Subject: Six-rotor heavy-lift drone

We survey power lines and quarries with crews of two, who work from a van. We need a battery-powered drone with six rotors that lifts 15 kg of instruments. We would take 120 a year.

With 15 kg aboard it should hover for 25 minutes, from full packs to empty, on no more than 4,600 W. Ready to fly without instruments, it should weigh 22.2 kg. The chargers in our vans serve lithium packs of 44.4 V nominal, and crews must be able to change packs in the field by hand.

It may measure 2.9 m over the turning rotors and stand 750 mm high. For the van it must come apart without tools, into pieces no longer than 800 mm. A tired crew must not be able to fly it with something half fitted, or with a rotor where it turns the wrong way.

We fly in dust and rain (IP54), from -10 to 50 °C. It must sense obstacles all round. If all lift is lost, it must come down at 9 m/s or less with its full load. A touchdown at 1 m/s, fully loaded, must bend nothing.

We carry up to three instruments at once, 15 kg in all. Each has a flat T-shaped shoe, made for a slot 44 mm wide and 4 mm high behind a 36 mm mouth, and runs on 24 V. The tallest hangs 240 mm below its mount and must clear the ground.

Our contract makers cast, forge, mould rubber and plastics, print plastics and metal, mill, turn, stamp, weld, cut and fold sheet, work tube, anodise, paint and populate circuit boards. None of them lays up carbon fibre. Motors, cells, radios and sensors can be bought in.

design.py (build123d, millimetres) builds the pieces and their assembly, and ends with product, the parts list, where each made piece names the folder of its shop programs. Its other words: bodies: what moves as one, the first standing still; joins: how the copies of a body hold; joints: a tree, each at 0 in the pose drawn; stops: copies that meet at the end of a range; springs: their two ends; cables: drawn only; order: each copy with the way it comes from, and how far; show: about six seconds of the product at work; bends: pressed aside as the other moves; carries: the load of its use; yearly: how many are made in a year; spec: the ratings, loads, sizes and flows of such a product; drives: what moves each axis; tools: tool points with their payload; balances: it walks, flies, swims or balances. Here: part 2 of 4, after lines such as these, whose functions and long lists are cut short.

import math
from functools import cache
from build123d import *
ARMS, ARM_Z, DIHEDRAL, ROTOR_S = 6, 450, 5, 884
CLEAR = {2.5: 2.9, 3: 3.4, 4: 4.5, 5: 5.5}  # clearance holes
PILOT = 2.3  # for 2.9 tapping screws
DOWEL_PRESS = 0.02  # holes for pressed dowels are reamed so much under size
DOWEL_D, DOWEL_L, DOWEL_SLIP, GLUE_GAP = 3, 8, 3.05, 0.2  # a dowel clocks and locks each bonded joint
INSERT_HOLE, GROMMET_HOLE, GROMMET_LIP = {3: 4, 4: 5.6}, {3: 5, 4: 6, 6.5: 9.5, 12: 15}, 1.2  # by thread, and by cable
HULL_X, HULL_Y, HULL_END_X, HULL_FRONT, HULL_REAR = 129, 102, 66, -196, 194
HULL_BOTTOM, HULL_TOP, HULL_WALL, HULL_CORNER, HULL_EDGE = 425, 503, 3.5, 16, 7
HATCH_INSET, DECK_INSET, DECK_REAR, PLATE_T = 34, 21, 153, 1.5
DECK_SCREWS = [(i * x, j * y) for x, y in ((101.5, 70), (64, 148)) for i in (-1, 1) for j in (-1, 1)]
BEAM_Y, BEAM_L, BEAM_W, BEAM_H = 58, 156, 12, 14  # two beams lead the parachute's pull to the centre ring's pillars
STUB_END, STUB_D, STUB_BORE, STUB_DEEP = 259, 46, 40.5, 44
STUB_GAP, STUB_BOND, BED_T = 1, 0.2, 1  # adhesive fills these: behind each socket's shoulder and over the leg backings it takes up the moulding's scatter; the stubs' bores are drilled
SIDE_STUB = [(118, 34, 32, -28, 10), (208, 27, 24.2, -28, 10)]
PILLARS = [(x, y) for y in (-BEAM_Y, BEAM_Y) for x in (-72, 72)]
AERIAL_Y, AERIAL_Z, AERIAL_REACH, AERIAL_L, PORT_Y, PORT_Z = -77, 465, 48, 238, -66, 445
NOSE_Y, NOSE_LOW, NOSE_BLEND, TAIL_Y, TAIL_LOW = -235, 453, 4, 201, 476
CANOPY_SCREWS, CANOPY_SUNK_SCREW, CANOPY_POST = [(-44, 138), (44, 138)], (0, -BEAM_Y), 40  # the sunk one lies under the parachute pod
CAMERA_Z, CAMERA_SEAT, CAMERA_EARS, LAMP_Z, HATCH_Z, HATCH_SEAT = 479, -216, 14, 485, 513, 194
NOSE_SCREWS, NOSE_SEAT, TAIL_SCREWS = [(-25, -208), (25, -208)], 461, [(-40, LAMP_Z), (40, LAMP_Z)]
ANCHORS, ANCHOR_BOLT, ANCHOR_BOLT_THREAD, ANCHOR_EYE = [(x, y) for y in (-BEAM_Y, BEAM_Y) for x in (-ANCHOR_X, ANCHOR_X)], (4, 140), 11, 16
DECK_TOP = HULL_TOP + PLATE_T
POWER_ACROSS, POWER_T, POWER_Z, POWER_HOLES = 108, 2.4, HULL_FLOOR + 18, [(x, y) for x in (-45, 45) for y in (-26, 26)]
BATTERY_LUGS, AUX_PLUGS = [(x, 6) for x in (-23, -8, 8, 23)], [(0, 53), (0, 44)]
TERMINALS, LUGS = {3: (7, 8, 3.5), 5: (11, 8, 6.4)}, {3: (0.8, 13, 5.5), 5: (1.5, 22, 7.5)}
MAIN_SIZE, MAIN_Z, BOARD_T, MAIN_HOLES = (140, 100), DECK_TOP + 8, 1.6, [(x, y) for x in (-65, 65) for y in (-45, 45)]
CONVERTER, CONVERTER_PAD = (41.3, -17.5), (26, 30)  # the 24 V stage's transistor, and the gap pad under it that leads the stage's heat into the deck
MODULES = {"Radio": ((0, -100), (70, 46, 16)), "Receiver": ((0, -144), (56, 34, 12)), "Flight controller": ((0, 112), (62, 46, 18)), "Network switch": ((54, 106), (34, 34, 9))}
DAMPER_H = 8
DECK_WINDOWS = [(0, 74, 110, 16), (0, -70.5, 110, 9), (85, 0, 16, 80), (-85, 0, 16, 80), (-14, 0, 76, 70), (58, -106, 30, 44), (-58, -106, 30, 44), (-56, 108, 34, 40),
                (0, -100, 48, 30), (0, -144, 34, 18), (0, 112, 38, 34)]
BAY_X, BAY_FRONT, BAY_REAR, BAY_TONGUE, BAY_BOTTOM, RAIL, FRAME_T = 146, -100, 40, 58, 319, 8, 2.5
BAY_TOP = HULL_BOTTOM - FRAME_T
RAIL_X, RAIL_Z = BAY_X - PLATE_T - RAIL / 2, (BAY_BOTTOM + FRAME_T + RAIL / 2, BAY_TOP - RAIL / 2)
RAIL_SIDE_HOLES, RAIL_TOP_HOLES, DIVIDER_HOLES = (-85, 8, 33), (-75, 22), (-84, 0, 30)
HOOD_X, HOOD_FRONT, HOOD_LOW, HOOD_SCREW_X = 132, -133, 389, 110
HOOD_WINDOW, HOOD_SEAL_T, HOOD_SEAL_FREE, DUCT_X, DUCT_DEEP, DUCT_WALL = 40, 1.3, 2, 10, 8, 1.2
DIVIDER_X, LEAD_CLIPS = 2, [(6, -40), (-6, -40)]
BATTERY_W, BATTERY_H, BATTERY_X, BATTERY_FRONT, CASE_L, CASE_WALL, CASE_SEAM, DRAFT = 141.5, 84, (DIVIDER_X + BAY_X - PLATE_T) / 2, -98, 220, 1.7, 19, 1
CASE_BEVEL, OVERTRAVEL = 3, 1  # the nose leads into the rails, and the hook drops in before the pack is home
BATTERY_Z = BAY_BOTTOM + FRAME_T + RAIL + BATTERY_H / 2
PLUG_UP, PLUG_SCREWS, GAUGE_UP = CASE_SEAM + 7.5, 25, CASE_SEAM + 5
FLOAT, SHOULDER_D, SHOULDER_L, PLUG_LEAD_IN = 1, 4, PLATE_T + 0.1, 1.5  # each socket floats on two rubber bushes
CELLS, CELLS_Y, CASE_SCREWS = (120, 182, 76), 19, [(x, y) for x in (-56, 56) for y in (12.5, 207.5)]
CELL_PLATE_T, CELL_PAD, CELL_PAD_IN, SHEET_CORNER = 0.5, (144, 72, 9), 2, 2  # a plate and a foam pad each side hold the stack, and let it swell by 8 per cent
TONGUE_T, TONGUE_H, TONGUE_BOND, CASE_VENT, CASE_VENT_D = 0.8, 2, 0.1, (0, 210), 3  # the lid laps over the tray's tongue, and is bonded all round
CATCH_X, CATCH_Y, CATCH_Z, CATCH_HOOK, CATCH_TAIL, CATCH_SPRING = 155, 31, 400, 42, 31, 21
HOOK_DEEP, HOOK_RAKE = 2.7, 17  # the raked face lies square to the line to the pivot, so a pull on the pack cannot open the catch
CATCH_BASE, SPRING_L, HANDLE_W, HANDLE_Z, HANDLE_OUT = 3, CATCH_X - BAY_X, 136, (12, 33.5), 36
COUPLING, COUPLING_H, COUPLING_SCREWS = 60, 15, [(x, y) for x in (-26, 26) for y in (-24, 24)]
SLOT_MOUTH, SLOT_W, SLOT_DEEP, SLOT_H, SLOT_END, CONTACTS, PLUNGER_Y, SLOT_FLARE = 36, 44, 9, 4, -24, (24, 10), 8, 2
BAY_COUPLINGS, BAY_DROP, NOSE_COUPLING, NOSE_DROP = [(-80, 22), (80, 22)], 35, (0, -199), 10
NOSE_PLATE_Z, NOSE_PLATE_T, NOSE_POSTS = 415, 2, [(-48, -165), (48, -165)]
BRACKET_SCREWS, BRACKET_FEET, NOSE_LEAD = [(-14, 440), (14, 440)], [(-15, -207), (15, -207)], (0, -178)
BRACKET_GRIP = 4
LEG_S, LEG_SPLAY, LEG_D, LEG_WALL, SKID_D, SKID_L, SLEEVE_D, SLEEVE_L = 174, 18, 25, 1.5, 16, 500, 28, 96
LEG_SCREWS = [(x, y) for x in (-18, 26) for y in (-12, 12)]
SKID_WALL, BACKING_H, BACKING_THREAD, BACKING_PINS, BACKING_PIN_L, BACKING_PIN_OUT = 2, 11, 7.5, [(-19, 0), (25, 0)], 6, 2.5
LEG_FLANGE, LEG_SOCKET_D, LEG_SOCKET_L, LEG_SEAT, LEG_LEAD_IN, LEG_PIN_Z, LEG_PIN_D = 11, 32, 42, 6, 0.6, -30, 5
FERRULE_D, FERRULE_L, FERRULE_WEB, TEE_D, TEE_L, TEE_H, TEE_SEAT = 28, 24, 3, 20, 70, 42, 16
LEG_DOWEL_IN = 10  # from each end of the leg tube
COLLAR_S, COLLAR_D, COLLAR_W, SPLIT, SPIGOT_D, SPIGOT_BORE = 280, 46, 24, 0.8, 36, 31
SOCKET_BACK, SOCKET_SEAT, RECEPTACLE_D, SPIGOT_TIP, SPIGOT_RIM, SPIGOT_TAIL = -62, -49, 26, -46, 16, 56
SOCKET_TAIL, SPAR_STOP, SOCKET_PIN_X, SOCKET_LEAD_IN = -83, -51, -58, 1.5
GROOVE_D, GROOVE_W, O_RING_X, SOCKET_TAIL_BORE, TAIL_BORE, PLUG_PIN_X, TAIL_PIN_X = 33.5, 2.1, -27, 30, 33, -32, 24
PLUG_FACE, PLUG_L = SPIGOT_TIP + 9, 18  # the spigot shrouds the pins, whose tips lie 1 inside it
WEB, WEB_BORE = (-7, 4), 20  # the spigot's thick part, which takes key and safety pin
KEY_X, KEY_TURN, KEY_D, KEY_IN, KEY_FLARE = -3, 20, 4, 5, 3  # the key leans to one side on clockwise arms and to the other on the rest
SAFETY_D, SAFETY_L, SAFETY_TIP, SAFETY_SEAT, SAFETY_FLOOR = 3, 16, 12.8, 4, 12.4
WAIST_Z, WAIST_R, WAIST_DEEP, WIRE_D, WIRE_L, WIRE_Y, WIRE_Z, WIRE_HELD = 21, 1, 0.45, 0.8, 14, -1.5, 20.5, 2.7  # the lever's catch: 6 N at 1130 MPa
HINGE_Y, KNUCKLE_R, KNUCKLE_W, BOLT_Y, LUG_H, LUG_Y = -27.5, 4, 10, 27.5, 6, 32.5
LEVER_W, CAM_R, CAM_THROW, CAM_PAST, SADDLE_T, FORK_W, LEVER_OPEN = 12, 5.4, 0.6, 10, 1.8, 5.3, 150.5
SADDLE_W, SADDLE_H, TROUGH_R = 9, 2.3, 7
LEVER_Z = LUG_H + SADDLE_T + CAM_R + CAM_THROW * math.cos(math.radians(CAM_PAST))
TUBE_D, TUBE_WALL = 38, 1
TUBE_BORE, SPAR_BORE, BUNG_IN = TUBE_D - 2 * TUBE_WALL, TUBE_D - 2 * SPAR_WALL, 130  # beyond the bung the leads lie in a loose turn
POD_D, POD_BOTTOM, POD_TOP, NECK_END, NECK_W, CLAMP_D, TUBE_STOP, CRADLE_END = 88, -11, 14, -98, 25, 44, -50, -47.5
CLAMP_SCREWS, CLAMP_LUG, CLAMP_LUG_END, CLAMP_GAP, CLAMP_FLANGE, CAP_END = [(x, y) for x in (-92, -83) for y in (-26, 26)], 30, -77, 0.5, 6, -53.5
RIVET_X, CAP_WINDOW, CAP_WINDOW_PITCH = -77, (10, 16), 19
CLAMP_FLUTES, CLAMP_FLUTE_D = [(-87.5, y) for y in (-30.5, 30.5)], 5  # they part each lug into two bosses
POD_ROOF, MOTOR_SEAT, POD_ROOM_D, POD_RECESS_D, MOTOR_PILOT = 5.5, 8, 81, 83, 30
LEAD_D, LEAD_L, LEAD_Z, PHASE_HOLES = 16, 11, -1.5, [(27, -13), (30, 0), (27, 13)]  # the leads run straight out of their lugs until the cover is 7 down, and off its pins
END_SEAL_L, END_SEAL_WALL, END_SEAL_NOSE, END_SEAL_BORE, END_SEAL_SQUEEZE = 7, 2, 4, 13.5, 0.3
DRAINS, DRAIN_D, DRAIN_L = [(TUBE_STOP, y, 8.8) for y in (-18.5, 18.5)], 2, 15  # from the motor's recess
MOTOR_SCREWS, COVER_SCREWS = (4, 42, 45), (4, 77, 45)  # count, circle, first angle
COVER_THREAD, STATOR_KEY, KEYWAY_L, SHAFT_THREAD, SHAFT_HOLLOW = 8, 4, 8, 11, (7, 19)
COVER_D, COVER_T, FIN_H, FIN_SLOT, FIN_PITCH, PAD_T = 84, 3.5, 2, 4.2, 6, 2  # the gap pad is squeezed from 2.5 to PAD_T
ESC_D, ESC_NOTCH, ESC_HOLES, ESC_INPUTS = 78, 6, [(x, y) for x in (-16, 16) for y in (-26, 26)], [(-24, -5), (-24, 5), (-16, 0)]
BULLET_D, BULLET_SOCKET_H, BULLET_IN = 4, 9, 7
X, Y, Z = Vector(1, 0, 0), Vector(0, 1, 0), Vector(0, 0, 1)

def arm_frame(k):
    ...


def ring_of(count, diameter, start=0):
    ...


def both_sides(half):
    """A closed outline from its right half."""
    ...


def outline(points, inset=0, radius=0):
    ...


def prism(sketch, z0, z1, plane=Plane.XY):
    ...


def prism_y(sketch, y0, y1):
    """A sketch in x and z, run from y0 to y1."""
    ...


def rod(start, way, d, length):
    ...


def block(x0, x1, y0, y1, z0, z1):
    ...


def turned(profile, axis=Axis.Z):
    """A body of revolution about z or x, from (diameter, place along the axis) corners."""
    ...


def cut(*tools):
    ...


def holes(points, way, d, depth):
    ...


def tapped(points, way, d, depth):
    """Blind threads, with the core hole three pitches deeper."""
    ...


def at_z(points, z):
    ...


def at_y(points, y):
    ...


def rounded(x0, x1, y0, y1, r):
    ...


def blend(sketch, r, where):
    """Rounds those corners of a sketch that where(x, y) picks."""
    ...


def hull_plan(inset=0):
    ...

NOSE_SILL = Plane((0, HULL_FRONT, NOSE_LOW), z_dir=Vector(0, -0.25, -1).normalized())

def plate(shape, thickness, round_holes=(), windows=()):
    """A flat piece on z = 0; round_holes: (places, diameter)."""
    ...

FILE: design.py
def make_radio_antenna():
    with BuildPart() as part:
        add(turned([(0, -AERIAL_L), (4, -AERIAL_L), (5, -175), (11, -135), (12, 3), (9, 6), (0, 6)]).moved(Pos(AERIAL_REACH, 0, 0)))
        add(turned([(0, -10), (8, -10), (8, 0), (13, 0), (13, 3), (10, 3), (10, 14), (8, 14), (8, AERIAL_REACH), (0, AERIAL_REACH)], Axis.X))
    return part.part


def make_payload_port():
    return turned([(0, -10), (10, -10), (10, 0), (15, 0), (15, 2.5), (12, 2.5), (12, 11), (8, 11), (8, 5), (0, 5)], Axis.X)


def make_camera():
    with BuildPart() as part:
        add(prism(rounded(-9.5, 9.5, -9.5, 9.5, 2), -12, 0))
        add(prism(rounded(-18, 18, -4, 4, 3), -2, 0))
        add(turned([(0, 0), (14, 0), (14, 16), (11, 16), (8, 14), (0, 14)]))
        holes([(x, 0, 0) for x in (-CAMERA_EARS, CAMERA_EARS)], -Z, CLEAR[3], 2)
    return part.part


def make_window():
    return turned([(0, 0), (17, 0), (17, 1), (0, 1)])


def make_tail_lamp():
    return prism(rounded(-48, 48, -3.2, 3.2, 3), 0, 2.5)


# ---------------------------------------------------------------- electronics
def module_screws(name):
    (x, y), (w, d, h) = MODULES[name]
    return [(x + i * (w / 2 - 5), y + j * (d / 2 - 5)) for i in (-1, 1) for j in (-1, 1)]


def make_deck():
    screws = [p for name in MODULES for p in module_screws(name)] + MAIN_HOLES + [*CANOPY_SCREWS, CANOPY_SUNK_SCREW]
    windows = [rounded(x - w / 2, x + w / 2, y - d / 2, y + d / 2, 4) for x, y, w, d in DECK_WINDOWS]
    under_tail = outline(both_sides([(HULL_X, DECK_REAR), (HULL_X, HULL_REAR)]))
    return plate(hull_plan(DECK_INSET), PLATE_T, [(PILLARS + ANCHORS, CLEAR[5]), (DECK_SCREWS, 4.2), (screws, CLEAR[3])], [*windows, under_tail])


BEAM_HOLES = [(x, 0, 0) for x, y in PILLARS + ANCHORS if y > 0]


def make_deck_beam():
    """Its origin is the middle of its top."""
    with BuildPart() as part:
        add(block(-BEAM_L / 2, BEAM_L / 2, -BEAM_W / 2, BEAM_W / 2, -BEAM_H, 0))
        holes(BEAM_HOLES, -Z, CLEAR[5], BEAM_H)
        holes([(0, 0, 0)], -Z, CLEAR[3], BEAM_H)
    return part.part


def make_module(name):
    (x, y), (w, d, h) = MODULES[name]
    with BuildPart() as part:
        add(prism(rounded(-w / 2, w / 2, -d / 2, d / 2, 4), 0, h))
        if name == "Radio":
            cut(*[block(k - 1.5, k + 1.5, -d, d, h - 4, h) for k in range(-24, 25, 6)])
        holes([(u - x, v - y, 0) for u, v in module_screws(name)], Z, 3, 7)
    return part.part


def make_damper():
    return turned([(3, 0), (9, 0), (9, 1.5), (7, DAMPER_H / 2), (9, DAMPER_H - 1.5), (9, DAMPER_H), (3, DAMPER_H), (3, DAMPER_H + 5), (0, DAMPER_H + 5), (0, 4.5), (3, 4.5)])


def power_outline():
    return outline(ring_of(ARMS, POWER_ACROSS / math.cos(math.pi / ARMS), 180 / ARMS))


def make_power_board():
    return plate(power_outline(), POWER_T, [(POWER_HOLES, 3.2), (BATTERY_LUGS, TERMINALS[5][2])])


def make_terminal(d):
    """It stands on its board, soldered into a plated hole."""
    wide, high, hole = TERMINALS[d]
    with BuildPart() as part:
        add(turned([(0, -BOARD_T), (hole - 0.1, -BOARD_T), (hole - 0.1, 0), (wide, 0), (wide, high), (0, high)]))
        holes([(0, 0, high)], -Z, d, high - 0.2)
    return part.part


def make_ring_lug(d):
    """Its barrel points to -x."""
    (wide, high, hole), (thick, length, barrel) = TERMINALS[d], LUGS[d]
    with BuildPart() as part:
        with BuildSketch():
            Circle(wide / 2)
            Rectangle(wide / 2 + 3, barrel - 1, align=(Align.MAX, Align.CENTER))
            Circle(CLEAR[d] / 2, mode=Mode.SUBTRACT)
        extrude(amount=thick)
        add(rod((-length, 0, thick / 2), X, barrel, length - wide / 2 - 1.5))
    return part.part


def main_outline():
    w, d = MAIN_SIZE
    return outline(both_sides([(w / 2, -d / 2), (w / 2, d / 2)]))


def make_mainboard():
    return plate(main_outline(), BOARD_T, [(MAIN_HOLES, 3.2)])


def make_converter_pad():
    w, d = CONVERTER_PAD
    return block(-w / 2, w / 2, -d / 2, d / 2, 0, MAIN_Z - DECK_TOP)


def controller_outline():
    with BuildSketch() as disc:
        Circle(ESC_D / 2)
        with Locations(*ring_of(*COVER_SCREWS)):  # round the pod's bosses
            Circle(ESC_NOTCH, mode=Mode.SUBTRACT)
    return disc.sketch


def make_speed_controller():
    return plate(controller_outline(), BOARD_T, [(ESC_HOLES, 2.7), (ESC_INPUTS[:2] + PHASE_HOLES, TERMINALS[3][2])])


def make_phase_socket():
    pin, floor = TERMINALS[3][2] - 0.1, BULLET_SOCKET_H - BULLET_IN - 0.5
    return turned([(0, -BOARD_T), (pin, -BOARD_T), (pin, 0), (5.6, 0), (5.6, BULLET_SOCKET_H), (5, BULLET_SOCKET_H), (BULLET_D, BULLET_SOCKET_H - 0.8), (BULLET_D, floor), (0, floor)])


# ---------------------------------------------------------------- battery bay
RAIL_SCREWS = [(x, y) for x in (-RAIL_X, RAIL_X) for y in RAIL_TOP_HOLES]
SOCKET_Z = BATTERY_Z + PLUG_UP


def coupling_screws(centre):
    return [(centre[0] + x, centre[1] + y) for x, y in COUPLING_SCREWS]


def make_bay_side():
    """Drawn flat: its x is the aircraft's y, its y the height above the bay's bottom."""
    h, mid = BAY_TOP - BAY_BOTTOM, -44
    windows = [[(-90, 14), (mid - 8, 14), (mid - 8, h - 14), (-78, h - 14), (-90, h - 40)], [(mid, 26), (mid, h - 14), (-6, h - 14)], [(mid + 4, 14), (30, 14), (30, 50), (-12, 62)]]
    screws = [(y, z - BAY_BOTTOM) for y in RAIL_SIDE_HOLES for z in RAIL_Z]
    return plate(rounded(BAY_FRONT, BAY_REAR, 0, h, 2), PLATE_T, [(screws, CLEAR[3])], [outline(w, radius=3) for w in windows])


def bay_plan(half, front, tongue):
    return outline(both_sides([(half, front), (half, BAY_REAR), (115, BAY_REAR), (108, tongue)]), radius=2)


def make_bay_roof():
    windows = [rounded(x0, x1, -88, -40, 6) for x0, x1 in ((-62, -12), (12, 62))] + [rounded(x0, x1, -36, 20, 6) for x0, x1 in ((-124, -52), (52, 124))]
    small = RAIL_SCREWS + POWER_HOLES + [(0, y) for y in DIVIDER_HOLES]
    return plate(bay_plan(BAY_X, BAY_FRONT - PLATE_T, BEAM_Y + 8), FRAME_T, [(PILLARS, CLEAR[4]), (small, CLEAR[3])], windows)


def make_bay_floor():
    windows = [rounded(side * 16, side * 128, -88, -14, 8) for side in (1, -1)] + [rounded(x - 18, x + 18, y - 16, y + 16, 6) for x, y in BAY_COUPLINGS]
    small = RAIL_SCREWS + [(0, y) for y in DIVIDER_HOLES] + [p for c in BAY_COUPLINGS for p in coupling_screws(c)]
    return plate(bay_plan(BAY_X - PLATE_T, BAY_FRONT, BAY_TONGUE), FRAME_T, [(small, CLEAR[3])], windows)


def make_bay_front():
    """Drawn flat: its y is the height above the bay's bottom."""
    up = SOCKET_Z - BAY_BOTTOM
    screws = [(x, z - BAY_BOTTOM) for x in (-RAIL_X, 0, RAIL_X) for z in RAIL_Z] + [(x, RAIL_Z[1] - BAY_BOTTOM) for x in (-HOOD_SCREW_X, HOOD_SCREW_X)]
    bushes = [(x + dx, up) for x in (-BATTERY_X, BATTERY_X) for dx in (-PLUG_SCREWS, PLUG_SCREWS)]
    windows = [rounded(x - 17.2 - FLOAT, x + 17.2 + FLOAT, up - 5.2 - FLOAT, up + 5.2 + FLOAT, 1) for x in (-BATTERY_X, BATTERY_X)]
    return plate(rounded(-BAY_X, BAY_X, 0, BAY_TOP - BAY_BOTTOM, 2), PLATE_T, [(screws, CLEAR[3]), (bushes, SHOULDER_D + 2 * FLOAT)], windows)


def make_bay_rail():
    with BuildPart() as part:
        add(block(-RAIL / 2, RAIL / 2, BAY_FRONT, BAY_REAR, -RAIL / 2, RAIL / 2))
        holes([(-RAIL / 2, y, 0) for y in RAIL_SIDE_HOLES], X, 3, RAIL)
        holes([(0, y, -RAIL / 2) for y in RAIL_TOP_HOLES], Z, 3, RAIL)
        tapped([(0, BAY_FRONT, 0)], Y, 3, 8)
    return part.part


def make_bay_divider():
    low, high = BAY_BOTTOM + FRAME_T, BAY_TOP
    with BuildPart() as part:
        add(prism_y(outline(both_sides([(8, low), (8, low + RAIL), (DIVIDER_X, low + RAIL), (DIVIDER_X, high - RAIL), (8, high - RAIL), (8, high)])), BAY_FRONT, BAY_REAR))
        cut(*[prism(rounded(y, y + 52, low + 18, high - 18, 8), -3, 3, Plane.YZ) for y in (-88, -24)])
        holes([(0, y, low) for y in DIVIDER_HOLES], Z, PILOT, 9)
        holes([(0, y, high) for y in DIVIDER_HOLES], -Z, PILOT, 9)
        holes([(0, BAY_FRONT, z) for z in RAIL_Z], Y, PILOT, 10)
    return part.part


def hood_window(grow=0):
    return rounded(-HOOD_WINDOW - grow, HOOD_WINDOW + grow, HOOD_FRONT + 4 - grow, BAY_FRONT + 10, 4 + grow)


def make_hood_seal():  # at its free thickness, centred in the gap that squeezes it
    with BuildPart() as part:
        with BuildSketch(Plane.XY.offset(HULL_BOTTOM - (HOOD_SEAL_T + HOOD_SEAL_FREE) / 2)):
            add(hood_window(3.5))
            add(hood_window(0.5), mode=Mode.SUBTRACT)
        extrude(amount=HOOD_SEAL_FREE)
        split(bisect_by=Plane.XZ.offset(PLATE_T - BAY_FRONT), keep=Keep.TOP)
    return part.part


def make_bay_hood():
    back, top = BAY_FRONT - PLATE_T, HULL_BOTTOM - HOOD_SEAL_T
    with BuildPart() as part:
        add(prism(outline([(back, HOOD_LOW), (back, top), (HOOD_FRONT, top), (HOOD_FRONT, HOOD_LOW + 10), (HOOD_FRONT + 8, HOOD_LOW)]), -HOOD_X, HOOD_X, Plane.YZ))
        cut(prism(outline([(back, HOOD_LOW + 1.6), (back, top - 1.6), (HOOD_FRONT + 1.6, top - 1.6), (HOOD_FRONT + 1.6, HOOD_LOW + 10.6), (HOOD_FRONT + 8.8, HOOD_LOW + 1.6)]), 1.6 - HOOD_X, HOOD_X - 1.6, Plane.YZ))
        cut(prism(hood_window(), top - 2, top))  # for the battery leads
        add(block(-DUCT_X, DUCT_X, back - DUCT_DEEP, back, BAY_BOTTOM, HOOD_LOW + 1))  # leads the payloads' cables down in front of the packs
        cut(block(DUCT_WALL - DUCT_X, DUCT_X - DUCT_WALL, back - DUCT_DEEP + DUCT_WALL, back, BAY_BOTTOM, HOOD_LOW + 2))
        add([rod((x, back, RAIL_Z[1]), -Y, 7, back - HOOD_FRONT - 1) for x in (-HOOD_SCREW_X, HOOD_SCREW_X)])
        holes([(x, back, RAIL_Z[1]) for x in (-HOOD_SCREW_X, HOOD_SCREW_X)], -Y, PILOT, 10)
    return part.part


def blade_plan(grow, y):
    """The outline of the battery connector's tongue."""
    return (Plane.XZ.offset(-y) * rounded(-17 - grow, 17 + grow, -5 - grow, 5 + grow, 1)).wire()


def make_battery_socket():
    with BuildPart() as part:
        add(prism_y(rounded(-PLUG_SCREWS - 5, PLUG_SCREWS + 5, -7, 7, 3), -18, 0))
        add(Solid.make_loft([blade_plan(0, 0), blade_plan(0, 13.5 - 2 * PLUG_LEAD_IN), blade_plan(-PLUG_LEAD_IN, 13.5)], ruled=True))
        holes([(x, 0, 0) for x in (-PLUG_SCREWS, PLUG_SCREWS)], -Y, 3, 8)
    return part.part


def make_shoulder_screw():
    with BuildPart() as part:
        add(turned([(0, -SHOULDER_L - 6), (3, -SHOULDER_L - 6), (3, -SHOULDER_L), (SHOULDER_D, -SHOULDER_L), (SHOULDER_D, 0), (8.5, 0), (8.5, 1.5), (0, 1.5)]))
        cut(hexagon(2, 0, 1.5))
    return part.part


def make_cable_clip():
    with BuildPart() as part:
        add(block(-5, 5, -6, 6, -1, 0))
        add(block(-3.5, 3.5, -3, 3, -7, -1))
        holes([(0, -3, -3.5)], Y, 4.2, 6)
    return part.part


def make_battery_plug():  # its lips take the case's wall between them
    with BuildPart() as part:
        add(block(-20, 20, -1.2, 16, -7.5, 7.5))
        add([block(-20, 20, y, y + 1.2, -9.5, 9.5) for y in (-1.2, CASE_WALL + 0.35)])
        cut(Solid.make_loft([blade_plan(PLUG_LEAD_IN, -1.2), blade_plan(0.2, 0.8), blade_plan(0.2, 10)], ruled=True))
    return part.part


CELLS_Z, SCREW_SEAT = CASE_WALL - BATTERY_H / 2, CASE_SEAM - 3


def mitred(points, inset):
    """An outline's corners, with each side moved in."""
    corners = [Vector(p) for p in points]
    hand = math.copysign(1, sum(a.cross(b).Z for a, b in zip(corners, corners[1:] + corners[:1])))
    inward = [Z.cross(b - a).normalized() * hand for a, b in zip(corners, corners[1:] + corners[:1])]
    return [p + (m + n) * (inset / (1 + m.dot(n))) for p, m, n in zip(corners, inward[-1:] + inward, inward)]


def drafted(points, z0, z1, inset=0):
    """An outline that narrows from z0 to z1, so that it leaves the mould."""
    lean = abs(z1 - z0) * math.tan(math.radians(DRAFT))
    return Solid.make_loft([Wire.make_polygon([p + Z * z for p in mitred(points, by)]) for by, z in ((inset, z0), (inset + lean, z1))], ruled=True)


def cone(at, d0, z0, d1, z1):
    return turned([(0, z0), (d0, z0), (d1, z1), (0, z1)]).moved(Pos(*at))


def case_outlines():
    """At the seam: the body with the groove for the catch, and the bow of the handle."""
    side, half, notch, end = BATTERY_W / 2, HANDLE_W / 2, CATCH_Y + CATCH_HOOK - BATTERY_FRONT - OVERTRAVEL, CASE_L + HANDLE_OUT
    floor, rake = side - HOOK_DEEP - 0.5, math.tan(math.radians(HOOK_RAKE))
    body = both_sides([(side - CASE_BEVEL, 0), (side, CASE_BEVEL), (side, notch + HOOK_DEEP * rake), (floor, notch - 0.5 * rake), (floor, notch + 9), (side, notch + 13), (side, CASE_L)])
    bow = [(half, CASE_L - 5), (half, CASE_L + 17), (half - 22, end)]
    grip = [(half - 11, CASE_L - 5), (half - 11, CASE_L + 12), (half - 26, end - 11)]
    return body, both_sides(bow) + both_sides(grip)[::-1]

def seam_plan(inset):
    with BuildSketch() as sketch:
        add([outline([(p.X, p.Y) for p in mitred(points, inset)]) for points in case_outlines()])
    return sketch.sketch


def case_windows():
    """For plug and gauge: each one's outline and height."""
    return [(both_sides([(half, y - 1), (half, y + 4)]), height) for half, y, height in ((20.2, 0, 15.1), (24.15, CASE_L + HANDLE_OUT - 3, 10.1))]


def battery_shape(way, inset=0):
    """The lid (way 1) or the tray (-1) as a solid. The origin is the middle of the pack's front."""
    body, handle = case_outlines()
    with BuildPart() as part:
        add(drafted(body, CASE_SEAM, way * (BATTERY_H / 2 - inset), inset))
        split(bisect_by=Plane((0, CASE_BEVEL + 1, way * BATTERY_H / 2), z_dir=(0, -1, way)).offset(-inset), keep=Keep.BOTTOM)
        add(drafted(handle, CASE_SEAM, HANDLE_Z[way > 0] - way * inset, inset))
        if way < 0 and not inset:  # wells for the screws
            cut(*[cone(p, 7.2, -BATTERY_H / 2, 6, SCREW_SEAT) for p in CASE_SCREWS])
    return part.part


def make_battery_tray():
    with BuildPart() as room:
        add(battery_shape(-1, CASE_WALL))
        cut(*[cone(p, 10, CELLS_Z, 8.8, CASE_SEAM) for p in CASE_SCREWS])
    with BuildPart() as part:
        add(battery_shape(-1))
        cut(room.part)
        with BuildSketch(Plane.XY.offset(CASE_SEAM)):
            add(seam_plan(CASE_WALL - TONGUE_T))
            add([seam_plan(CASE_WALL), *[outline(window) for window, height in case_windows()]], mode=Mode.SUBTRACT)
        extrude(amount=TONGUE_H)
        holes([(*CASE_VENT, CELLS_Z)], -Z, CASE_VENT_D, CASE_WALL)
        holes(at_z(CASE_SCREWS, CASE_SEAM), -Z, 6.2, 1)
        holes(at_z(CASE_SCREWS, CASE_SEAM), -Z, CLEAR[3], 4)
    return part.part


def make_battery_lid():
    top = BATTERY_H / 2 - CASE_WALL
    with BuildPart() as part:
        add(battery_shape(1))
        cut(battery_shape(1, CASE_WALL))
        cut(prism(seam_plan(CASE_WALL - TONGUE_T - TONGUE_BOND), CASE_SEAM, CASE_SEAM + TONGUE_H + TONGUE_BOND))
        add([cone(p, 5.9, CASE_SEAM - 1, 6.4, top) for p in CASE_SCREWS])
        cut(*[cone(p, PILOT + 0.1, CASE_SEAM - 1, PILOT - 0.35, top - 1) for p in CASE_SCREWS])
        cut(*[drafted(window, CASE_SEAM, CASE_SEAM + height) for window, height in case_windows()])
    return part.part


def make_charge_gauge():
    with BuildPart() as part:
        add(block(-24, 24, -4, 0, -5, 5))
        add([prism_y(rounded(x - 1.5, x + 1.5, -3.5, 3.5, 1), 0, 0.4) for x in (-18, -11, -4, 3)])
        add(prism_y(rounded(10, 20, -3.5, 3.5, 2), 0, 0.8))
    return part.part


def make_cells():  # twelve pouch cells on edge
    w, l, h = CELLS
    with BuildPart() as part:
        add(block(-w / 2, w / 2, 0, l, 0, h))
        cut(*[block(x - 0.3, x + 0.3, 0, l, h - 2, h) for x in [w * (k / 12 - 0.5) for k in range(1, 12)]])
    return part.part


def make_cell_plate():
    return plate(rounded(0, CELLS[1], 0, CELLS[2], SHEET_CORNER), CELL_PLATE_T)


def make_cell_pad():  # at its free thickness
    length, height, thick = CELL_PAD
    return plate(rounded(CELL_PAD_IN, CELL_PAD_IN + length, CELL_PAD_IN, CELL_PAD_IN + height, SHEET_CORNER), thick)


def make_vent_patch():
    return rod((0, 0, 0), Z, 10, 0.3)


def make_management_unit():
    return block(-46, 46, 0, 12, 0, 52)


CATCH_OPEN = math.degrees(math.asin((CATCH_X - 2 - BAY_X - CATCH_BASE) / CATCH_TAIL))


def make_battery_catch():
    """Its origin is its pivot; the hook points to -x."""
    base, tip = BAY_X + CATCH_BASE - CATCH_X, BATTERY_X + BATTERY_W / 2 - HOOK_DEEP - CATCH_X
    throat = CATCH_HOOK + 6 * math.tan(math.radians(HOOK_RAKE))
    side = [(-2, -CATCH_TAIL), (4, -CATCH_TAIL), (4, CATCH_HOOK + 10), (-2, CATCH_HOOK + 13), (tip + 4, CATCH_HOOK + 9), (tip, CATCH_HOOK + 2), (tip, CATCH_HOOK), (tip + 6, throat), (-2, throat),
            (-2, 8), (base, 7), (base, 5), (-3.5, 0), (-2, -6)]
    with BuildPart() as part:
        add(prism(outline(side), -8, 8))
        cut(*[rod((4.3, y, -8), Z, 2, 16) for y in (-28, -24.5, -17.5)])
        holes([(0, 0, -8)], Z, 3.3, 16)
        holes([(-2, -CATCH_SPRING, 0)], X, 5.6, 2)
    return part.part


def make_catch_bracket(hand):
    """Its origin is the catch's pivot."""
    base, up = BAY_X - CATCH_X, RAIL_Z[1] - CATCH_Z
    with BuildPart() as part:
        add(prism(rounded(-CATCH_TAIL - 2, 9, -12, up + 3.8, 2), base, base + CATCH_BASE, Plane.YZ))
        ear = outline([(base + 1, -12), (4.5, -5), (4.5, 5), (base + 1, 8)], radius=1)
        add([prism(ear, 8.3, 12), prism(ear, -12, -8.3)])
        holes([(0, 0, -12)], Z, 3.2, 24)
        holes([(base, y - CATCH_Y, up) for y in RAIL_SIDE_HOLES[1:]], X, CLEAR[3], CATCH_BASE)
        holes([(base, -CATCH_SPRING, 0)], X, 5.6, CATCH_BASE)
        if hand < 0:
            mirror(about=Plane.YZ, mode=Mode.REPLACE)
    return part.part


def make_catch_spring():
    return turned([(4, 0), (5, 0), (5, SPRING_L), (4, SPRING_L)])


# ---------------------------------------------------------------- payload couplings
def coupling_plan():
    return rounded(-COUPLING / 2, COUPLING / 2, -COUPLING / 2, COUPLING / 2, 3)


def slot_sketch(width):
    lip = (SLOT_W - width) / 2
    return rounded(-width / 2, width / 2, SLOT_END + lip, COUPLING, 10.5 - lip)


def contact_window(inset=0):
    return rounded(inset - CONTACTS[0] / 2, CONTACTS[0] / 2 - inset, inset - CONTACTS[1] / 2, CONTACTS[1] / 2 - inset, 3.2)


def coupling_windows():  # for lightness
    return [rounded(-14, 14, y0, y1, 3.2) for y0, y1 in ((-19, -9), (9, 25))]


def slot_mouth(grow):
    """In x and z."""
    floor = SLOT_DEEP - COUPLING_H
    return rounded(-SLOT_W / 2 - grow, SLOT_W / 2 + grow, floor - SLOT_H - grow, floor + grow, 0.6 + grow)


def make_payload_coupling():
    """Its origin is the middle of its top; a payload's shoe slides in from +y."""
    floor = SLOT_DEEP - COUPLING_H
    with BuildPart() as part:
        add(prism(coupling_plan(), -COUPLING_H, 0))
        cut(prism(slot_sketch(SLOT_MOUTH), -COUPLING_H, floor), prism(slot_sketch(SLOT_W), floor - SLOT_H, floor))
        cut(Solid.make_loft([(Plane.XZ.offset(SLOT_FLARE - grow - COUPLING / 2) * slot_mouth(grow)).wire() for grow in (-0.3, SLOT_FLARE)], ruled=True))
        cut(*[prism(window, floor, 0) for window in (contact_window(), *coupling_windows())])
        holes(at_z(COUPLING_SCREWS, 0), -Z, CLEAR[3], COUPLING_H)
        holes([(COUPLING / 2, PLUNGER_Y, floor - SLOT_H / 2)], -X, 4, 13)
    return part.part


def make_contact_block():
    with BuildPart() as part:
        add(prism(contact_window(0.05), -6, 0))
        add(prism(rounded(-14, 14, -7, 7, 2), 0, 1.5))
        add([rod((x, y, -6), -Z, 1.5, 1) for x in (-7.5, -2.5, 2.5, 7.5) for y in (-2, 2)])
    return part.part


def make_plunger():
    return turned([(0, -11), (2.5, -10.5), (2.5, -8), (4, -8), (4, 0), (7, 0), (7, 3), (4, 3), (4, 4), (9, 4), (9, 9), (0, 9)])


def make_nose_plate():
    cy = NOSE_COUPLING[1]
    shape = outline(both_sides([(30, cy - 31), (69, cy - 15), (56, cy + 41)]), radius=4)
    windows = [outline([(side * 34, cy - 23), (side * 62, cy - 12), (side * 54, cy + 24), (side * 34, cy + 24)], radius=3) for side in (1, -1)] + [rounded(-18, 18, cy, cy + 32, 5)]
    return plate(shape, NOSE_PLATE_T, [(coupling_screws(NOSE_COUPLING) + NOSE_POSTS + BRACKET_FEET, CLEAR[3])], windows)


def make_nose_bracket():
    low, high, front = NOSE_PLATE_Z + NOSE_PLATE_T, NOSE_LOW - 1, HULL_FRONT - 22
    with BuildPart() as part:
        add(prism(rounded(-30, 30, front, HULL_FRONT, 3), low, high))
        cut(block(-28, 28, front + 2, HULL_FRONT, low + 2, high - 2))
        add([rod((x, HULL_FRONT, z), -Y, 9, 21) for x, z in BRACKET_SCREWS] + [rod(p, Z, 8, 11) for p in at_z(BRACKET_FEET, low)])
        add([rod(p, Z, 8, 16) for p in at_z(NOSE_SCREWS, high - 8)])  # they carry the nose
        split(bisect_by=NOSE_SILL, keep=Keep.TOP)
        for side in (1, -1):  # stays to the plate's corners
            add(prism_y(outline([(side * 29, high - 6), (side * 60, low), (side * 66, low), (side * 29, high)]), front + 3, front + 7))
        holes(at_y(BRACKET_SCREWS, HULL_FRONT), -Y, CLEAR[3], BRACKET_GRIP)
        holes(at_y(BRACKET_SCREWS, HULL_FRONT - BRACKET_GRIP), -Y, 6.2, 20)
        holes(at_z(NOSE_SCREWS, NOSE_SEAT), -Z, PILOT, 15)
        holes(at_z(BRACKET_FEET, low), Z, PILOT, 9)
    return part.part


# ---------------------------------------------------------------- legs
LEG_TOP = (arm_frame(0) * Pos(LEG_S, 0, SIDE_STUB[0][3])).position
LEG_L = (LEG_TOP.Z - SLEEVE_D / 2) / math.cos(math.radians(LEG_SPLAY))  # down to the skid's axis
LEG_TILT = LEG_SPLAY - DIHEDRAL
LEG_TUBE_TOP = -LEG_SOCKET_L - FERRULE_WEB
LEG_TUBE_L = LEG_L - TEE_SEAT + LEG_TUBE_TOP
LEG_SOLE, LEG_GRIP = Plane(Rot(0, LEG_TILT, 0)), 4  # the face against the stub; metal under the screws' heads


def leg_flange():
    return rounded(-27.5, 33, -18, 18, 4)


def make_leg_socket():
    with BuildPart() as part:
        add(prism(leg_flange(), -LEG_FLANGE, 10))
        split(bisect_by=LEG_SOLE, keep=Keep.BOTTOM)
        add(rod((0, 0, -LEG_FLANGE), -Z, LEG_SOCKET_D, LEG_SOCKET_L - LEG_FLANGE))
        cut(turned([(0, -LEG_SEAT), (LEG_D, -LEG_SEAT), (LEG_D, LEG_LEAD_IN - LEG_SOCKET_L), (LEG_D + 2 * LEG_LEAD_IN, -LEG_SOCKET_L), (0, -LEG_SOCKET_L)]))
        screws = [LEG_SOLE.from_local_coords((x, y, -LEG_GRIP)) for x, y in LEG_SCREWS]
        holes(screws, LEG_SOLE.z_dir, CLEAR[4], LEG_GRIP + 1)
        holes(screws, -LEG_SOLE.z_dir, 8, 20)
        holes([(0, -20, LEG_PIN_Z)], Y, LEG_PIN_D + 0.1, 40)
    return part.part


def backing_plan():
    return rounded(-24, 31, -16, 16, 4)


def backing_window():
    return rounded(-12, 18, -8, 8, 5)


SPAR_ABOVE = -SIDE_STUB[0][3] - HULL_WALL  # the spar's axis, from the backing's underside


def backing_section():
    """In y and z: its trough is bedded in resin under the spar, which takes the leg's load."""
    with BuildSketch() as sketch:
        add(outline(both_sides([(20, 0), (20, BACKING_H)])))
        with Locations((0, SPAR_ABOVE)):
            Circle(TUBE_D / 2 + BED_T, mode=Mode.SUBTRACT)
    return sketch.sketch


def make_leg_backing():
    with BuildPart() as part:
        add(plate(backing_plan(), BACKING_H, [(LEG_SCREWS, 4), (BACKING_PINS, DOWEL_D - DOWEL_PRESS)], [backing_window()]))
        add(prism(backing_section(), -40, 40, Plane.YZ), mode=Mode.INTERSECT)
        holes(at_z(LEG_SCREWS, BACKING_THREAD), Z, CLEAR[4], BACKING_H)
    return part.part


def make_resin_bed():  # injected once the spar is in
    with BuildPart() as part:
        add(plate(backing_plan(), BACKING_H, windows=[backing_window()]))
        add(rod((-40, 0, SPAR_ABOVE), X, TUBE_D + 2 * BED_T, 80), mode=Mode.INTERSECT)
        holes([(-40, 0, SPAR_ABOVE)], X, TUBE_D, 80)
    return part.part


def ferrule_profile():
    top, neck, end, fit = -LEG_SEAT - 0.5, -LEG_SOCKET_L, -LEG_SOCKET_L - FERRULE_L, LEG_D - 0.05
    return [(20, top), (fit - 1.6, top), (fit, top - 0.8), (fit, neck), (FERRULE_D, neck), (FERRULE_D, end), (LEG_D + 0.8, end), (LEG_D + 0.2, end + 0.3), (LEG_D + 0.2, LEG_TUBE_TOP), (20, LEG_TUBE_TOP)]


def make_leg_ferrule():
    with BuildPart() as part:
        add(turned(ferrule_profile()))
        holes([(0, -20, LEG_TUBE_TOP - LEG_DOWEL_IN)], Y, DOWEL_D - DOWEL_PRESS, 40)
        holes([(0, -20, LEG_PIN_Z)], Y, LEG_PIN_D + 0.1, 40)
    return part.part


def make_lock_pin():
    return turned([(0, -38), (4, -38), (LEG_PIN_D, -37), (LEG_PIN_D, 0), (8, 0), (8, 4), (12, 6), (12, 9), (5, 9), (5, 11), (0, 11)])


def tube(d, wall, length):
    with BuildPart() as part:
        with BuildSketch():
            Circle(d / 2)
            Circle(d / 2 - wall, mode=Mode.SUBTRACT)
        extrude(amount=length)
    return part.part


LEG_DOWELS = (LEG_DOWEL_IN, LEG_TUBE_L - LEG_DOWEL_IN)


def make_leg_tube():
    with BuildPart() as part:
        add(tube(LEG_D, LEG_WALL, LEG_TUBE_L))
        holes([(0, -20, z) for z in LEG_DOWELS], Y, DOWEL_SLIP, 40)
    return part.part


def make_skid():
    return tube(SKID_D, SKID_WALL, SKID_L)


def make_skid_sleeve():
    return tube(SLEEVE_D, (SLEEVE_D - SKID_D) / 2, SLEEVE_L)


@cache
def tee_skin():
    with BuildPart() as part:
        add(turned([(0, 0), (TEE_D - 3, 0), (FERRULE_D, TEE_SEAT - 1), (FERRULE_D, TEE_H), (0, TEE_H)]))
        add(rod((0, -TEE_L / 2, 0), Y, TEE_D, TEE_L))
        fillet([e for e in part.edges() if e.geom_type == GeomType.BSPLINE], 4)
    return part.part


def make_skid_tee():
    with BuildPart() as part:
        add(tee_skin())
        holes([(0, -TEE_L / 2, 0)], Y, SKID_D + 0.2, TEE_L)
        holes([(0, 0, TEE_H)], -Z, LEG_D + 0.2, TEE_H - TEE_SEAT)
        holes([(0, -20, TEE_SEAT + LEG_DOWEL_IN)], Y, DOWEL_D - DOWEL_PRESS, 40)
    return part.part


# ---------------------------------------------------------------- arm coupling
def jaw_sketch(side):
    """Half of the collar in y and z, the upper or (side -1) the lower, with its knuckle and its lug."""
    r = COLLAR_D / 2
    with BuildSketch() as sketch:
        Circle(r)
        add(outline([(0, 0), (LUG_Y, 0), (LUG_Y, side * LUG_H), (0, side * LUG_H)]))
        add(outline([(-100, side * SPLIT), (100, side * SPLIT), (100, -side * 100), (-100, -side * 100)]), mode=Mode.SUBTRACT)
        with Locations((HINGE_Y, 0)):
            Circle(KNUCKLE_R)
        add(outline([(HINGE_Y, side * SPLIT), (-20, side * SPLIT), (-20, side * 9), (HINGE_Y - KNUCKLE_R * 0.6, side * KNUCKLE_R * 0.8)]))
        blend(sketch, 1.2, lambda y, z: abs(y - LUG_Y) < 0.01)
        blend(sketch, 2.6, lambda y, z: HINGE_Y + 3 < y < -20)
    return sketch.sketch


def socket_profile(jaw_d=COLLAR_D):
    """Its tail is bonded into the spar, and its middle is sealed into the shell's stub."""
    stub, half, sealed, tail = STUB_END + STUB_GAP - COLLAR_S, COLLAR_W / 2, STUB_BORE - 2 * STUB_BOND, SPAR_BORE - GLUE_GAP
    outside = [(tail - 1.4, SOCKET_TAIL), (tail, SOCKET_TAIL + 1), (tail, SPAR_STOP), (sealed - 1, SPAR_STOP), (sealed, SPAR_STOP + 1), (sealed, stub), (47, stub), (47, stub + 6), (45, stub + 6), (45, -half), (jaw_d, -half), (jaw_d, half)]
    mouth = [(SPIGOT_D + 2 * SOCKET_LEAD_IN, half), (SPIGOT_D, half - SOCKET_LEAD_IN), (SPIGOT_D, SOCKET_SEAT), (RECEPTACLE_D, SOCKET_SEAT)]
    return outside + mouth + [(RECEPTACLE_D, SOCKET_BACK), (SOCKET_TAIL_BORE, SOCKET_BACK - 3), (SOCKET_TAIL_BORE, SOCKET_TAIL)]


KNUCKLE_CUT = -20.6  # how deep the knuckles are let into each other


def knuckle_slot():
    return rounded(-KNUCKLE_W / 2 - 0.2, KNUCKLE_W / 2 + 0.2, -45, KNUCKLE_CUT, 2.6)


def key_slot():
    """It takes the key before the contacts meet."""
    half, mouth = KEY_D / 2 + 0.05, COLLAR_W / 2
    side = [(KEY_X - half - 0.5, half), (mouth - KEY_FLARE, half), (mouth + KEY_FLARE, half + 4)]
    with BuildSketch() as sketch:
        add(outline(side + [(x, -y) for x, y in reversed(side)]))
        blend(sketch, 2, lambda x, y: x < KEY_X)
    return sketch.sketch


def key_turn(hand):
    """hand 1 is for an anticlockwise rotor."""
    return Rot(hand * KEY_TURN, 0, 0)


def make_arm_socket(hand):
    half = COLLAR_W / 2
    with BuildPart() as part:
        add(turned(socket_profile(70), Axis.X))
        with BuildPart(mode=Mode.SUBTRACT):
            add(block(-half, half, -40, 40, -40, 40))
            cut(prism(jaw_sketch(-1), -half, half, Plane.YZ))
        cut(prism(knuckle_slot(), -15, 10))
        cut(prism(key_slot(), -25, -15).moved(key_turn(hand)))
        holes([(SOCKET_PIN_X, 0, 0)], -Z, DOWEL_D - DOWEL_PRESS, SPIGOT_D)
        holes([(-half, HINGE_Y, 0)], X, 3 - DOWEL_PRESS, COLLAR_W)
        holes([(0, BOLT_Y, 0)], -Z, CLEAR[4], 10)
    return part.part


JAW_HALF, SAFETY_HOLE, WIRE_ROOM = COLLAR_W / 2 - 0.3, (0.7, 6), 2.2


def make_clamp_jaw():
    with BuildPart() as part:
        add(prism(jaw_sketch(1), -JAW_HALF, JAW_HALF, Plane.YZ))
        holes([(-20, 0, 0)], X, SPIGOT_D, 40)
        cut(turned([(0, JAW_HALF - SOCKET_LEAD_IN), (SPIGOT_D, JAW_HALF - SOCKET_LEAD_IN), (SPIGOT_D + 2 * SOCKET_LEAD_IN, JAW_HALF), (0, JAW_HALF)], Axis.X))
        holes([(-JAW_HALF, WIRE_Y, WIRE_Z)], X, WIRE_D + 0.05, WIRE_HELD)
        holes([(WIRE_HELD - JAW_HALF, WIRE_Y, WIRE_Z)], X, WIRE_ROOM, COLLAR_W)
        cut(*[block(side * KNUCKLE_W / 2, side * 20, -40, KNUCKLE_CUT, -10, 15) for side in (1, -1)])
        holes([(-20, HINGE_Y, 0)], X, 3.05, 40)
        holes([(0, BOLT_Y, 0)], Z, CLEAR[4], 10)
        holes([(0, SAFETY_HOLE[0], 0)], Z, SAFETY_HOLE[1], 30)
    return part.part


def lever_sketch():
    """In y and z, as it lies when shut: its cam is past centre, and its flat rests on the jaw."""
    past, top = math.radians(CAM_PAST), COLLAR_D / 2
    with BuildSketch() as sketch:
        with BuildLine():
            ThreePointArc((24, 12.5), (15.5, 19.2), (6, top))
            Polyline((6, top), (-6, top), (-23, 27.5), (-23, 30.5), (0, 29.5))
            ThreePointArc((0, 29.5), (16, 26.3), (30.5, 17.4))
            Line((30.5, 17.4), (24, 12.5))
        make_face()
        with Locations((BOLT_Y + CAM_THROW * math.sin(past), LEVER_Z - CAM_THROW * math.cos(past))):
            Circle(CAM_R)
        blend(sketch, 1.2, lambda y, z: y < -22)
        with Locations(*[(y, 30.4 - y / 23) for y in (-18, -13.5, -9, -4.5)], (5, 30.1), (9.5, 29.4), (14, 28)):
            Circle(1.7, mode=Mode.SUBTRACT)
    return sketch.sketch


def lever_plan():
    return outline(both_sides([(3, -24), (LEVER_W / 2, -6), (LEVER_W / 2, 36)]))


def lever_fork():
    return rounded(-FORK_W / 2, FORK_W / 2, BOLT_Y - 6.5, 45, 2.1)


def make_clamp_lever():
    with BuildPart() as part:
        add(prism(lever_sketch(), -LEVER_W / 2, LEVER_W / 2, Plane.YZ))
        add(prism(lever_plan(), 0, 40), mode=Mode.INTERSECT)
        cut(prism(lever_fork(), 0, 40))
        holes([(-10, BOLT_Y, LEVER_Z)], X, 4 - DOWEL_PRESS, 20)
        holes([(0, 0, 20)], Z, SAFETY_D - DOWEL_PRESS, 15)
    return part.part


def safety_profile():
    top = SAFETY_TIP + SAFETY_L
    return [(0, SAFETY_TIP), (SAFETY_D - 0.8, SAFETY_TIP), (SAFETY_D, SAFETY_TIP + 0.6), (SAFETY_D, top - 0.3), (SAFETY_D - 0.6, top), (0, top)]


def make_safety_pin():
    """It enters the spigot only when that is home, and otherwise stops the lever short of centre."""
    with BuildPart() as part:
        add(turned(safety_profile()))
        with Locations((0, 0, WAIST_Z)):
            Torus(SAFETY_D / 2 - WAIST_DEEP + WAIST_R, WAIST_R, mode=Mode.SUBTRACT)
    return part.part


def make_catch_wire():
    with BuildPart() as part:
        Cylinder(WIRE_D / 2, WIRE_L, align=(Align.CENTER, Align.CENTER, Align.MIN))
    return part.part


def saddle_sketch():
    """In y and z, about the eye bolt."""
    with BuildSketch() as sketch:
        add(outline(both_sides([(SADDLE_W / 2, 0), (SADDLE_W / 2, SADDLE_H)])))
        with Locations((0, SADDLE_T + TROUGH_R)):
            Circle(TROUGH_R, mode=Mode.SUBTRACT)
    return sketch.sketch


def make_cam_saddle():  # its trough spreads the cam's load
    with BuildPart() as part:
        add(prism(saddle_sketch(), -LEVER_W / 2, LEVER_W / 2, Plane.YZ))
        holes([(0, 0, 0)], Z, 4.3, SADDLE_H)
    return part.part


def make_eye_bolt():
    with BuildPart() as part:
        add(rod((-2.5, 0, 0), X, 8, 5))
        add(rod((0, 0, -3), -Z, 4, 27))
        holes([(-3, 0, 0)], X, 4.05, 6)
    return part.part


def spigot_profile(groove=True):
    fit, glued, rim = SPIGOT_D - 0.05, TUBE_BORE - GLUE_GAP, COLLAR_W / 2
    near, far = O_RING_X - GROOVE_W / 2, O_RING_X + GROOVE_W / 2
    outside = [(fit - 1.6, SPIGOT_TIP), (fit, SPIGOT_TIP + 2), *([(fit, near), (GROOVE_D, near), (GROOVE_D, far), (fit, far)] if groove else []), (fit, rim), (49, rim), (49, SPIGOT_RIM - 1), (47, SPIGOT_RIM),
               (glued, SPIGOT_RIM), (glued, SPIGOT_TAIL - 1), (glued - 1.4, SPIGOT_TAIL)]
    return outside + [(TAIL_BORE, SPIGOT_TAIL), (TAIL_BORE, WEB[1]), (WEB_BORE, WEB[1]), (WEB_BORE, WEB[0]), (SPIGOT_BORE, WEB[0]), (SPIGOT_BORE, SPIGOT_TIP)]


def make_arm_spigot(hand):
    with BuildPart() as part:
        add(turned(spigot_profile(), Axis.X))
        cut(rod((KEY_X, 0, -SPIGOT_D / 2), Z, KEY_D - DOWEL_PRESS, KEY_IN + 0.5).moved(key_turn(hand)))
        holes([(0, 0, SAFETY_FLOOR)], Z, SAFETY_SEAT, 10)
        holes([(x, 0, 0) for x in (PLUG_PIN_X, TAIL_PIN_X)], -Z, DOWEL_D - DOWEL_PRESS, SPIGOT_D)
    return part.part


CONTACT_PINS = [(-6, -2, 4, 8), (6, -2, 4, 8), *[(y, 6, 1, 5) for y in (-3.75, -1.25, 1.25, 3.75)]]  # y, z, diameter, length: power meets first
PLUG_PIN_R, SOCKET_PIN_R = SPIGOT_D / 2 - 0.3, TUBE_D / 2  # where the dowels that clock the two inserts end
ARM_WIRES = [(-3.2, -1, 4.5), (3.2, -1, 4.5), (0, 3, 3)]  # plus, minus and signal


def make_arm_receptacle():  # its nose enters the spigot
    face, nose = PLUG_FACE - 0.5, SPIGOT_BORE - 1
    with BuildPart() as part:
        add(turned([(0, SOCKET_BACK - 6), (RECEPTACLE_D - 0.1, SOCKET_BACK - 6), (RECEPTACLE_D - 0.1, SOCKET_SEAT), (nose, SOCKET_SEAT), (nose, face - 1), (nose - 2, face), (0, face)], Axis.X))
        for y, z, d, length in CONTACT_PINS:  # each contact floats, behind a funnel
            cut(turned([(0, face - length - 1), (d + 0.2, face - length - 1), (d + 0.2, face - 0.8), (d + 1.3, face), (0, face)], Axis.X).moved(Pos(0, y, z)))
        holes([(SOCKET_PIN_X, 0, DOWEL_L - SOCKET_PIN_R + 0.3)], -Z, DOWEL_SLIP, DOWEL_L)
    return part.part


def make_arm_plug():
    with BuildPart() as part:
        add(rod((PLUG_FACE, 0, 0), X, SPIGOT_BORE - 0.1, PLUG_L))
        add([rod((PLUG_FACE, y, z), -X, d, length) for y, z, d, length in CONTACT_PINS])
        holes([(PLUG_PIN_X, 0, DOWEL_L - PLUG_PIN_R + 0.3)], -Z, DOWEL_SLIP, DOWEL_L)
    return part.part


ARM_TUBE_L = ROTOR_S + TUBE_STOP - COLLAR_S - SPIGOT_RIM


def make_arm_tube():
    """Its origin is the middle of its outer end."""
    with BuildPart() as part:
        with BuildSketch(Plane.YZ):
            Circle(TUBE_D / 2)
            Circle(TUBE_BORE / 2, mode=Mode.SUBTRACT)
        extrude(amount=-ARM_TUBE_L)
        holes([(RIVET_X - TUBE_STOP, 0, 0)], Z, 3.1, TUBE_D)
        holes([(TAIL_PIN_X - SPIGOT_RIM - ARM_TUBE_L, 0, 0)], -Z, DOWEL_SLIP, TUBE_D)
    return part.part


def make_cable_bung():  # squeezed in the tube
    with BuildPart() as part:
        add(rod((-8, 0, 0), X, TUBE_BORE + 0.4, 8))
        cut(*[rod((-8, y, z), X, d + 0.1, 8) for y, z, d in ARM_WIRES])
    return part.part


def end_seal_hollow():
    cup = turned([(0, -END_SEAL_L), (TUBE_BORE - 2 * END_SEAL_WALL + 0.4, -END_SEAL_L), (TUBE_BORE - 2 * END_SEAL_WALL, -END_SEAL_WALL), (0, -END_SEAL_WALL)], Axis.X)
    way = turned([(0, -END_SEAL_WALL), (END_SEAL_BORE + 2, -END_SEAL_WALL), (END_SEAL_BORE, -1), (END_SEAL_BORE, END_SEAL_NOSE), (0, END_SEAL_NOSE)], Axis.X)
    return cup + way.moved(Pos(0, 0, LEAD_Z))


def make_end_seal():
    """It shuts the tube's outer end, and its nose lines the pod's lead hole, so that tube and controller share one dry room. Its origin is the tube's"""
    cup, nose = TUBE_BORE + 2 * END_SEAL_SQUEEZE, LEAD_D + 2 * END_SEAL_SQUEEZE
    with BuildPart() as part:
        add(turned([(0, -END_SEAL_L), (TUBE_BORE - 1, -END_SEAL_L), (cup, 2 - END_SEAL_L), (cup, 0), (0, 0)], Axis.X))
        add(turned([(0, 0), (nose, 0), (nose, END_SEAL_NOSE - 1), (LEAD_D - 0.6, END_SEAL_NOSE), (0, END_SEAL_NOSE)], Axis.X).moved(Pos(0, 0, LEAD_Z)))
        cut(end_seal_hollow())
    return part.part


# ---------------------------------------------------------------- motor pod
def pod_plan():
    with BuildSketch() as sketch:
        Circle(POD_D / 2)
        add(outline([(NECK_END, -CLAMP_LUG), (CLAMP_LUG_END, -CLAMP_LUG), (CLAMP_LUG_END + 5, -NECK_W), (0, -NECK_W), (0, NECK_W), (CLAMP_LUG_END + 5, NECK_W), (CLAMP_LUG_END, CLAMP_LUG), (NECK_END, CLAMP_LUG)]))
        blend(sketch, 30, lambda x, y: abs(abs(y) - NECK_W) < 0.01 and x > -50)
        blend(sketch, 6.5, lambda x, y: abs(x - CLAMP_LUG_END - 5) < 0.01)
        blend(sketch, 3, lambda x, y: abs(abs(y) - CLAMP_LUG) < 0.01 and x < -70)
    return sketch.sketch


def pod_room():
    with BuildSketch() as sketch:
        Circle(POD_ROOM_D / 2)
        with Locations(*ring_of(*COVER_SCREWS)):
            Circle(3, mode=Mode.SUBTRACT)
        blend(sketch, 4.2, lambda x, y: abs(math.hypot(x, y) - POD_ROOM_D / 2) < 0.01 and abs(y) > 1)
    return sketch.sketch


def cradle_sketch():
    """The neck's underside, in y and z."""
    with BuildSketch() as sketch:
        Circle(CLAMP_D / 2)
        add(outline([(-NECK_W, POD_BOTTOM), (NECK_W, POD_BOTTOM), (NECK_W, 30), (-NECK_W, 30)]))
        blend(sketch, 3.2, lambda y, z: abs(z - POD_BOTTOM) < 0.01 and abs(y) < 22)
        add(outline([(-30, POD_BOTTOM + 1), (30, POD_BOTTOM + 1), (30, 40), (-30, 40)]), mode=Mode.SUBTRACT)
    return sketch.sketch


def ramp_sketch():
    """What is taken off the neck, in x and z: the pod's rim sweeps down to the clamp's flange."""
    with BuildSketch() as sketch:
        add(outline([(NECK_END - 5, -CLAMP_GAP), (-64, -CLAMP_GAP), (-46, POD_TOP), (-30, POD_TOP), (-30, 30), (NECK_END - 5, 30)]))
        blend(sketch, 10, lambda x, z: x in (-64, -46))
    return sketch.sketch


def cap_bed():
    return rounded(NECK_END - 10, TUBE_STOP, -CLAMP_D / 2 - 0.3, CLAMP_D / 2 + 0.3, 3.2)


@cache
def pod_skin():
    with BuildPart() as part:
        add(prism(pod_plan(), POD_BOTTOM, POD_TOP))
        add(prism(cradle_sketch(), NECK_END, CRADLE_END, Plane.YZ))
        cut(prism_y(ramp_sketch(), -50, 50))
        cut(prism(cap_bed(), -CLAMP_GAP, POD_TOP))
    return part.part

def make_motor_pod():
    with BuildPart() as part:
        add(pod_skin())
        holes([(TUBE_STOP, 0, 0)], -X, TUBE_D, 60)
        cut(turned([(0, 0), (LEAD_D, 0), (LEAD_D, LEAD_L), (0, LEAD_L + LEAD_D / 2 * math.tan(math.radians(20)))], Axis.X).moved(Pos(TUBE_STOP, 0, LEAD_Z)))  # with the drill's point
        cut(prism(pod_room(), POD_BOTTOM, POD_ROOF))
        holes([(0, 0, MOTOR_SEAT)], Z, POD_RECESS_D, 10)
        holes([(0, 0, 0)], Z, MOTOR_PILOT, 10)
        holes(at_z(ring_of(*MOTOR_SCREWS), 0), Z, CLEAR[4], 10)
        holes(at_z(PHASE_HOLES, 0), Z, GROMMET_HOLE[BULLET_D], 10)
        holes(DRAINS, X, DRAIN_D, DRAIN_L)
        tapped(at_z(ring_of(*COVER_SCREWS), POD_BOTTOM), Z, 3, COVER_THREAD)
        holes(at_z(CLAMP_SCREWS, POD_BOTTOM), Z, 3, 15)
        holes(at_z(CLAMP_FLUTES, POD_BOTTOM), Z, CLAMP_FLUTE_D, 15)
    return part.part


def cap_sketch(half):
    with BuildSketch() as sketch:
        Circle(CLAMP_D / 2)
        if half > CLAMP_D / 2:
            add(outline([(-half, 0), (half, 0), (half, CLAMP_FLANGE), (-half, CLAMP_FLANGE)]))
        add(outline([(-40, CLAMP_GAP), (40, CLAMP_GAP), (40, -40), (-40, -40)]), mode=Mode.SUBTRACT)
    return sketch.sketch


def cap_plan():
    half = [(NECK_END, -CLAMP_LUG), (CLAMP_LUG_END, -CLAMP_LUG), (CLAMP_LUG_END + 8, -CLAMP_D / 2 - 0.1), (CAP_END, -CLAMP_D / 2 - 0.1)]
    with BuildSketch() as sketch:
        add(outline(half + [(x, -y) for x, y in reversed(half)]))
        blend(sketch, 4.2, lambda x, y: NECK_END + 1 < x < CAP_END - 1)
    return sketch.sketch


def cap_windows():
    long, wide = CAP_WINDOW
    return [rounded(x - long / 2, x + long / 2, -wide / 2, wide / 2, 1.6) for x in (RIVET_X - CAP_WINDOW_PITCH / 2, RIVET_X + CAP_WINDOW_PITCH / 2)]


def make_pod_cap():
    with BuildPart() as part:
        add(prism(cap_sketch(CLAMP_LUG), NECK_END, CAP_END, Plane.YZ))
        add(prism(cap_plan(), 0, 30), mode=Mode.INTERSECT)
        holes([(NECK_END, 0, 0)], X, TUBE_D, 60)
        holes(at_z(CLAMP_SCREWS, 0), Z, CLEAR[3], 10)
        holes(at_z(CLAMP_FLUTES, 0), Z, CLAMP_FLUTE_D, 10)
        cut(*[prism(window, 10, 30) for window in cap_windows()])
        holes([(RIVET_X, 0, 10)], Z, 3, 20)
    return part.part


def fin_slots():
    return [rounded(-28, 50, y - FIN_SLOT / 2, y + FIN_SLOT / 2, 2.05) for y in range(-3 * FIN_PITCH, 4 * FIN_PITCH, FIN_PITCH) if y]
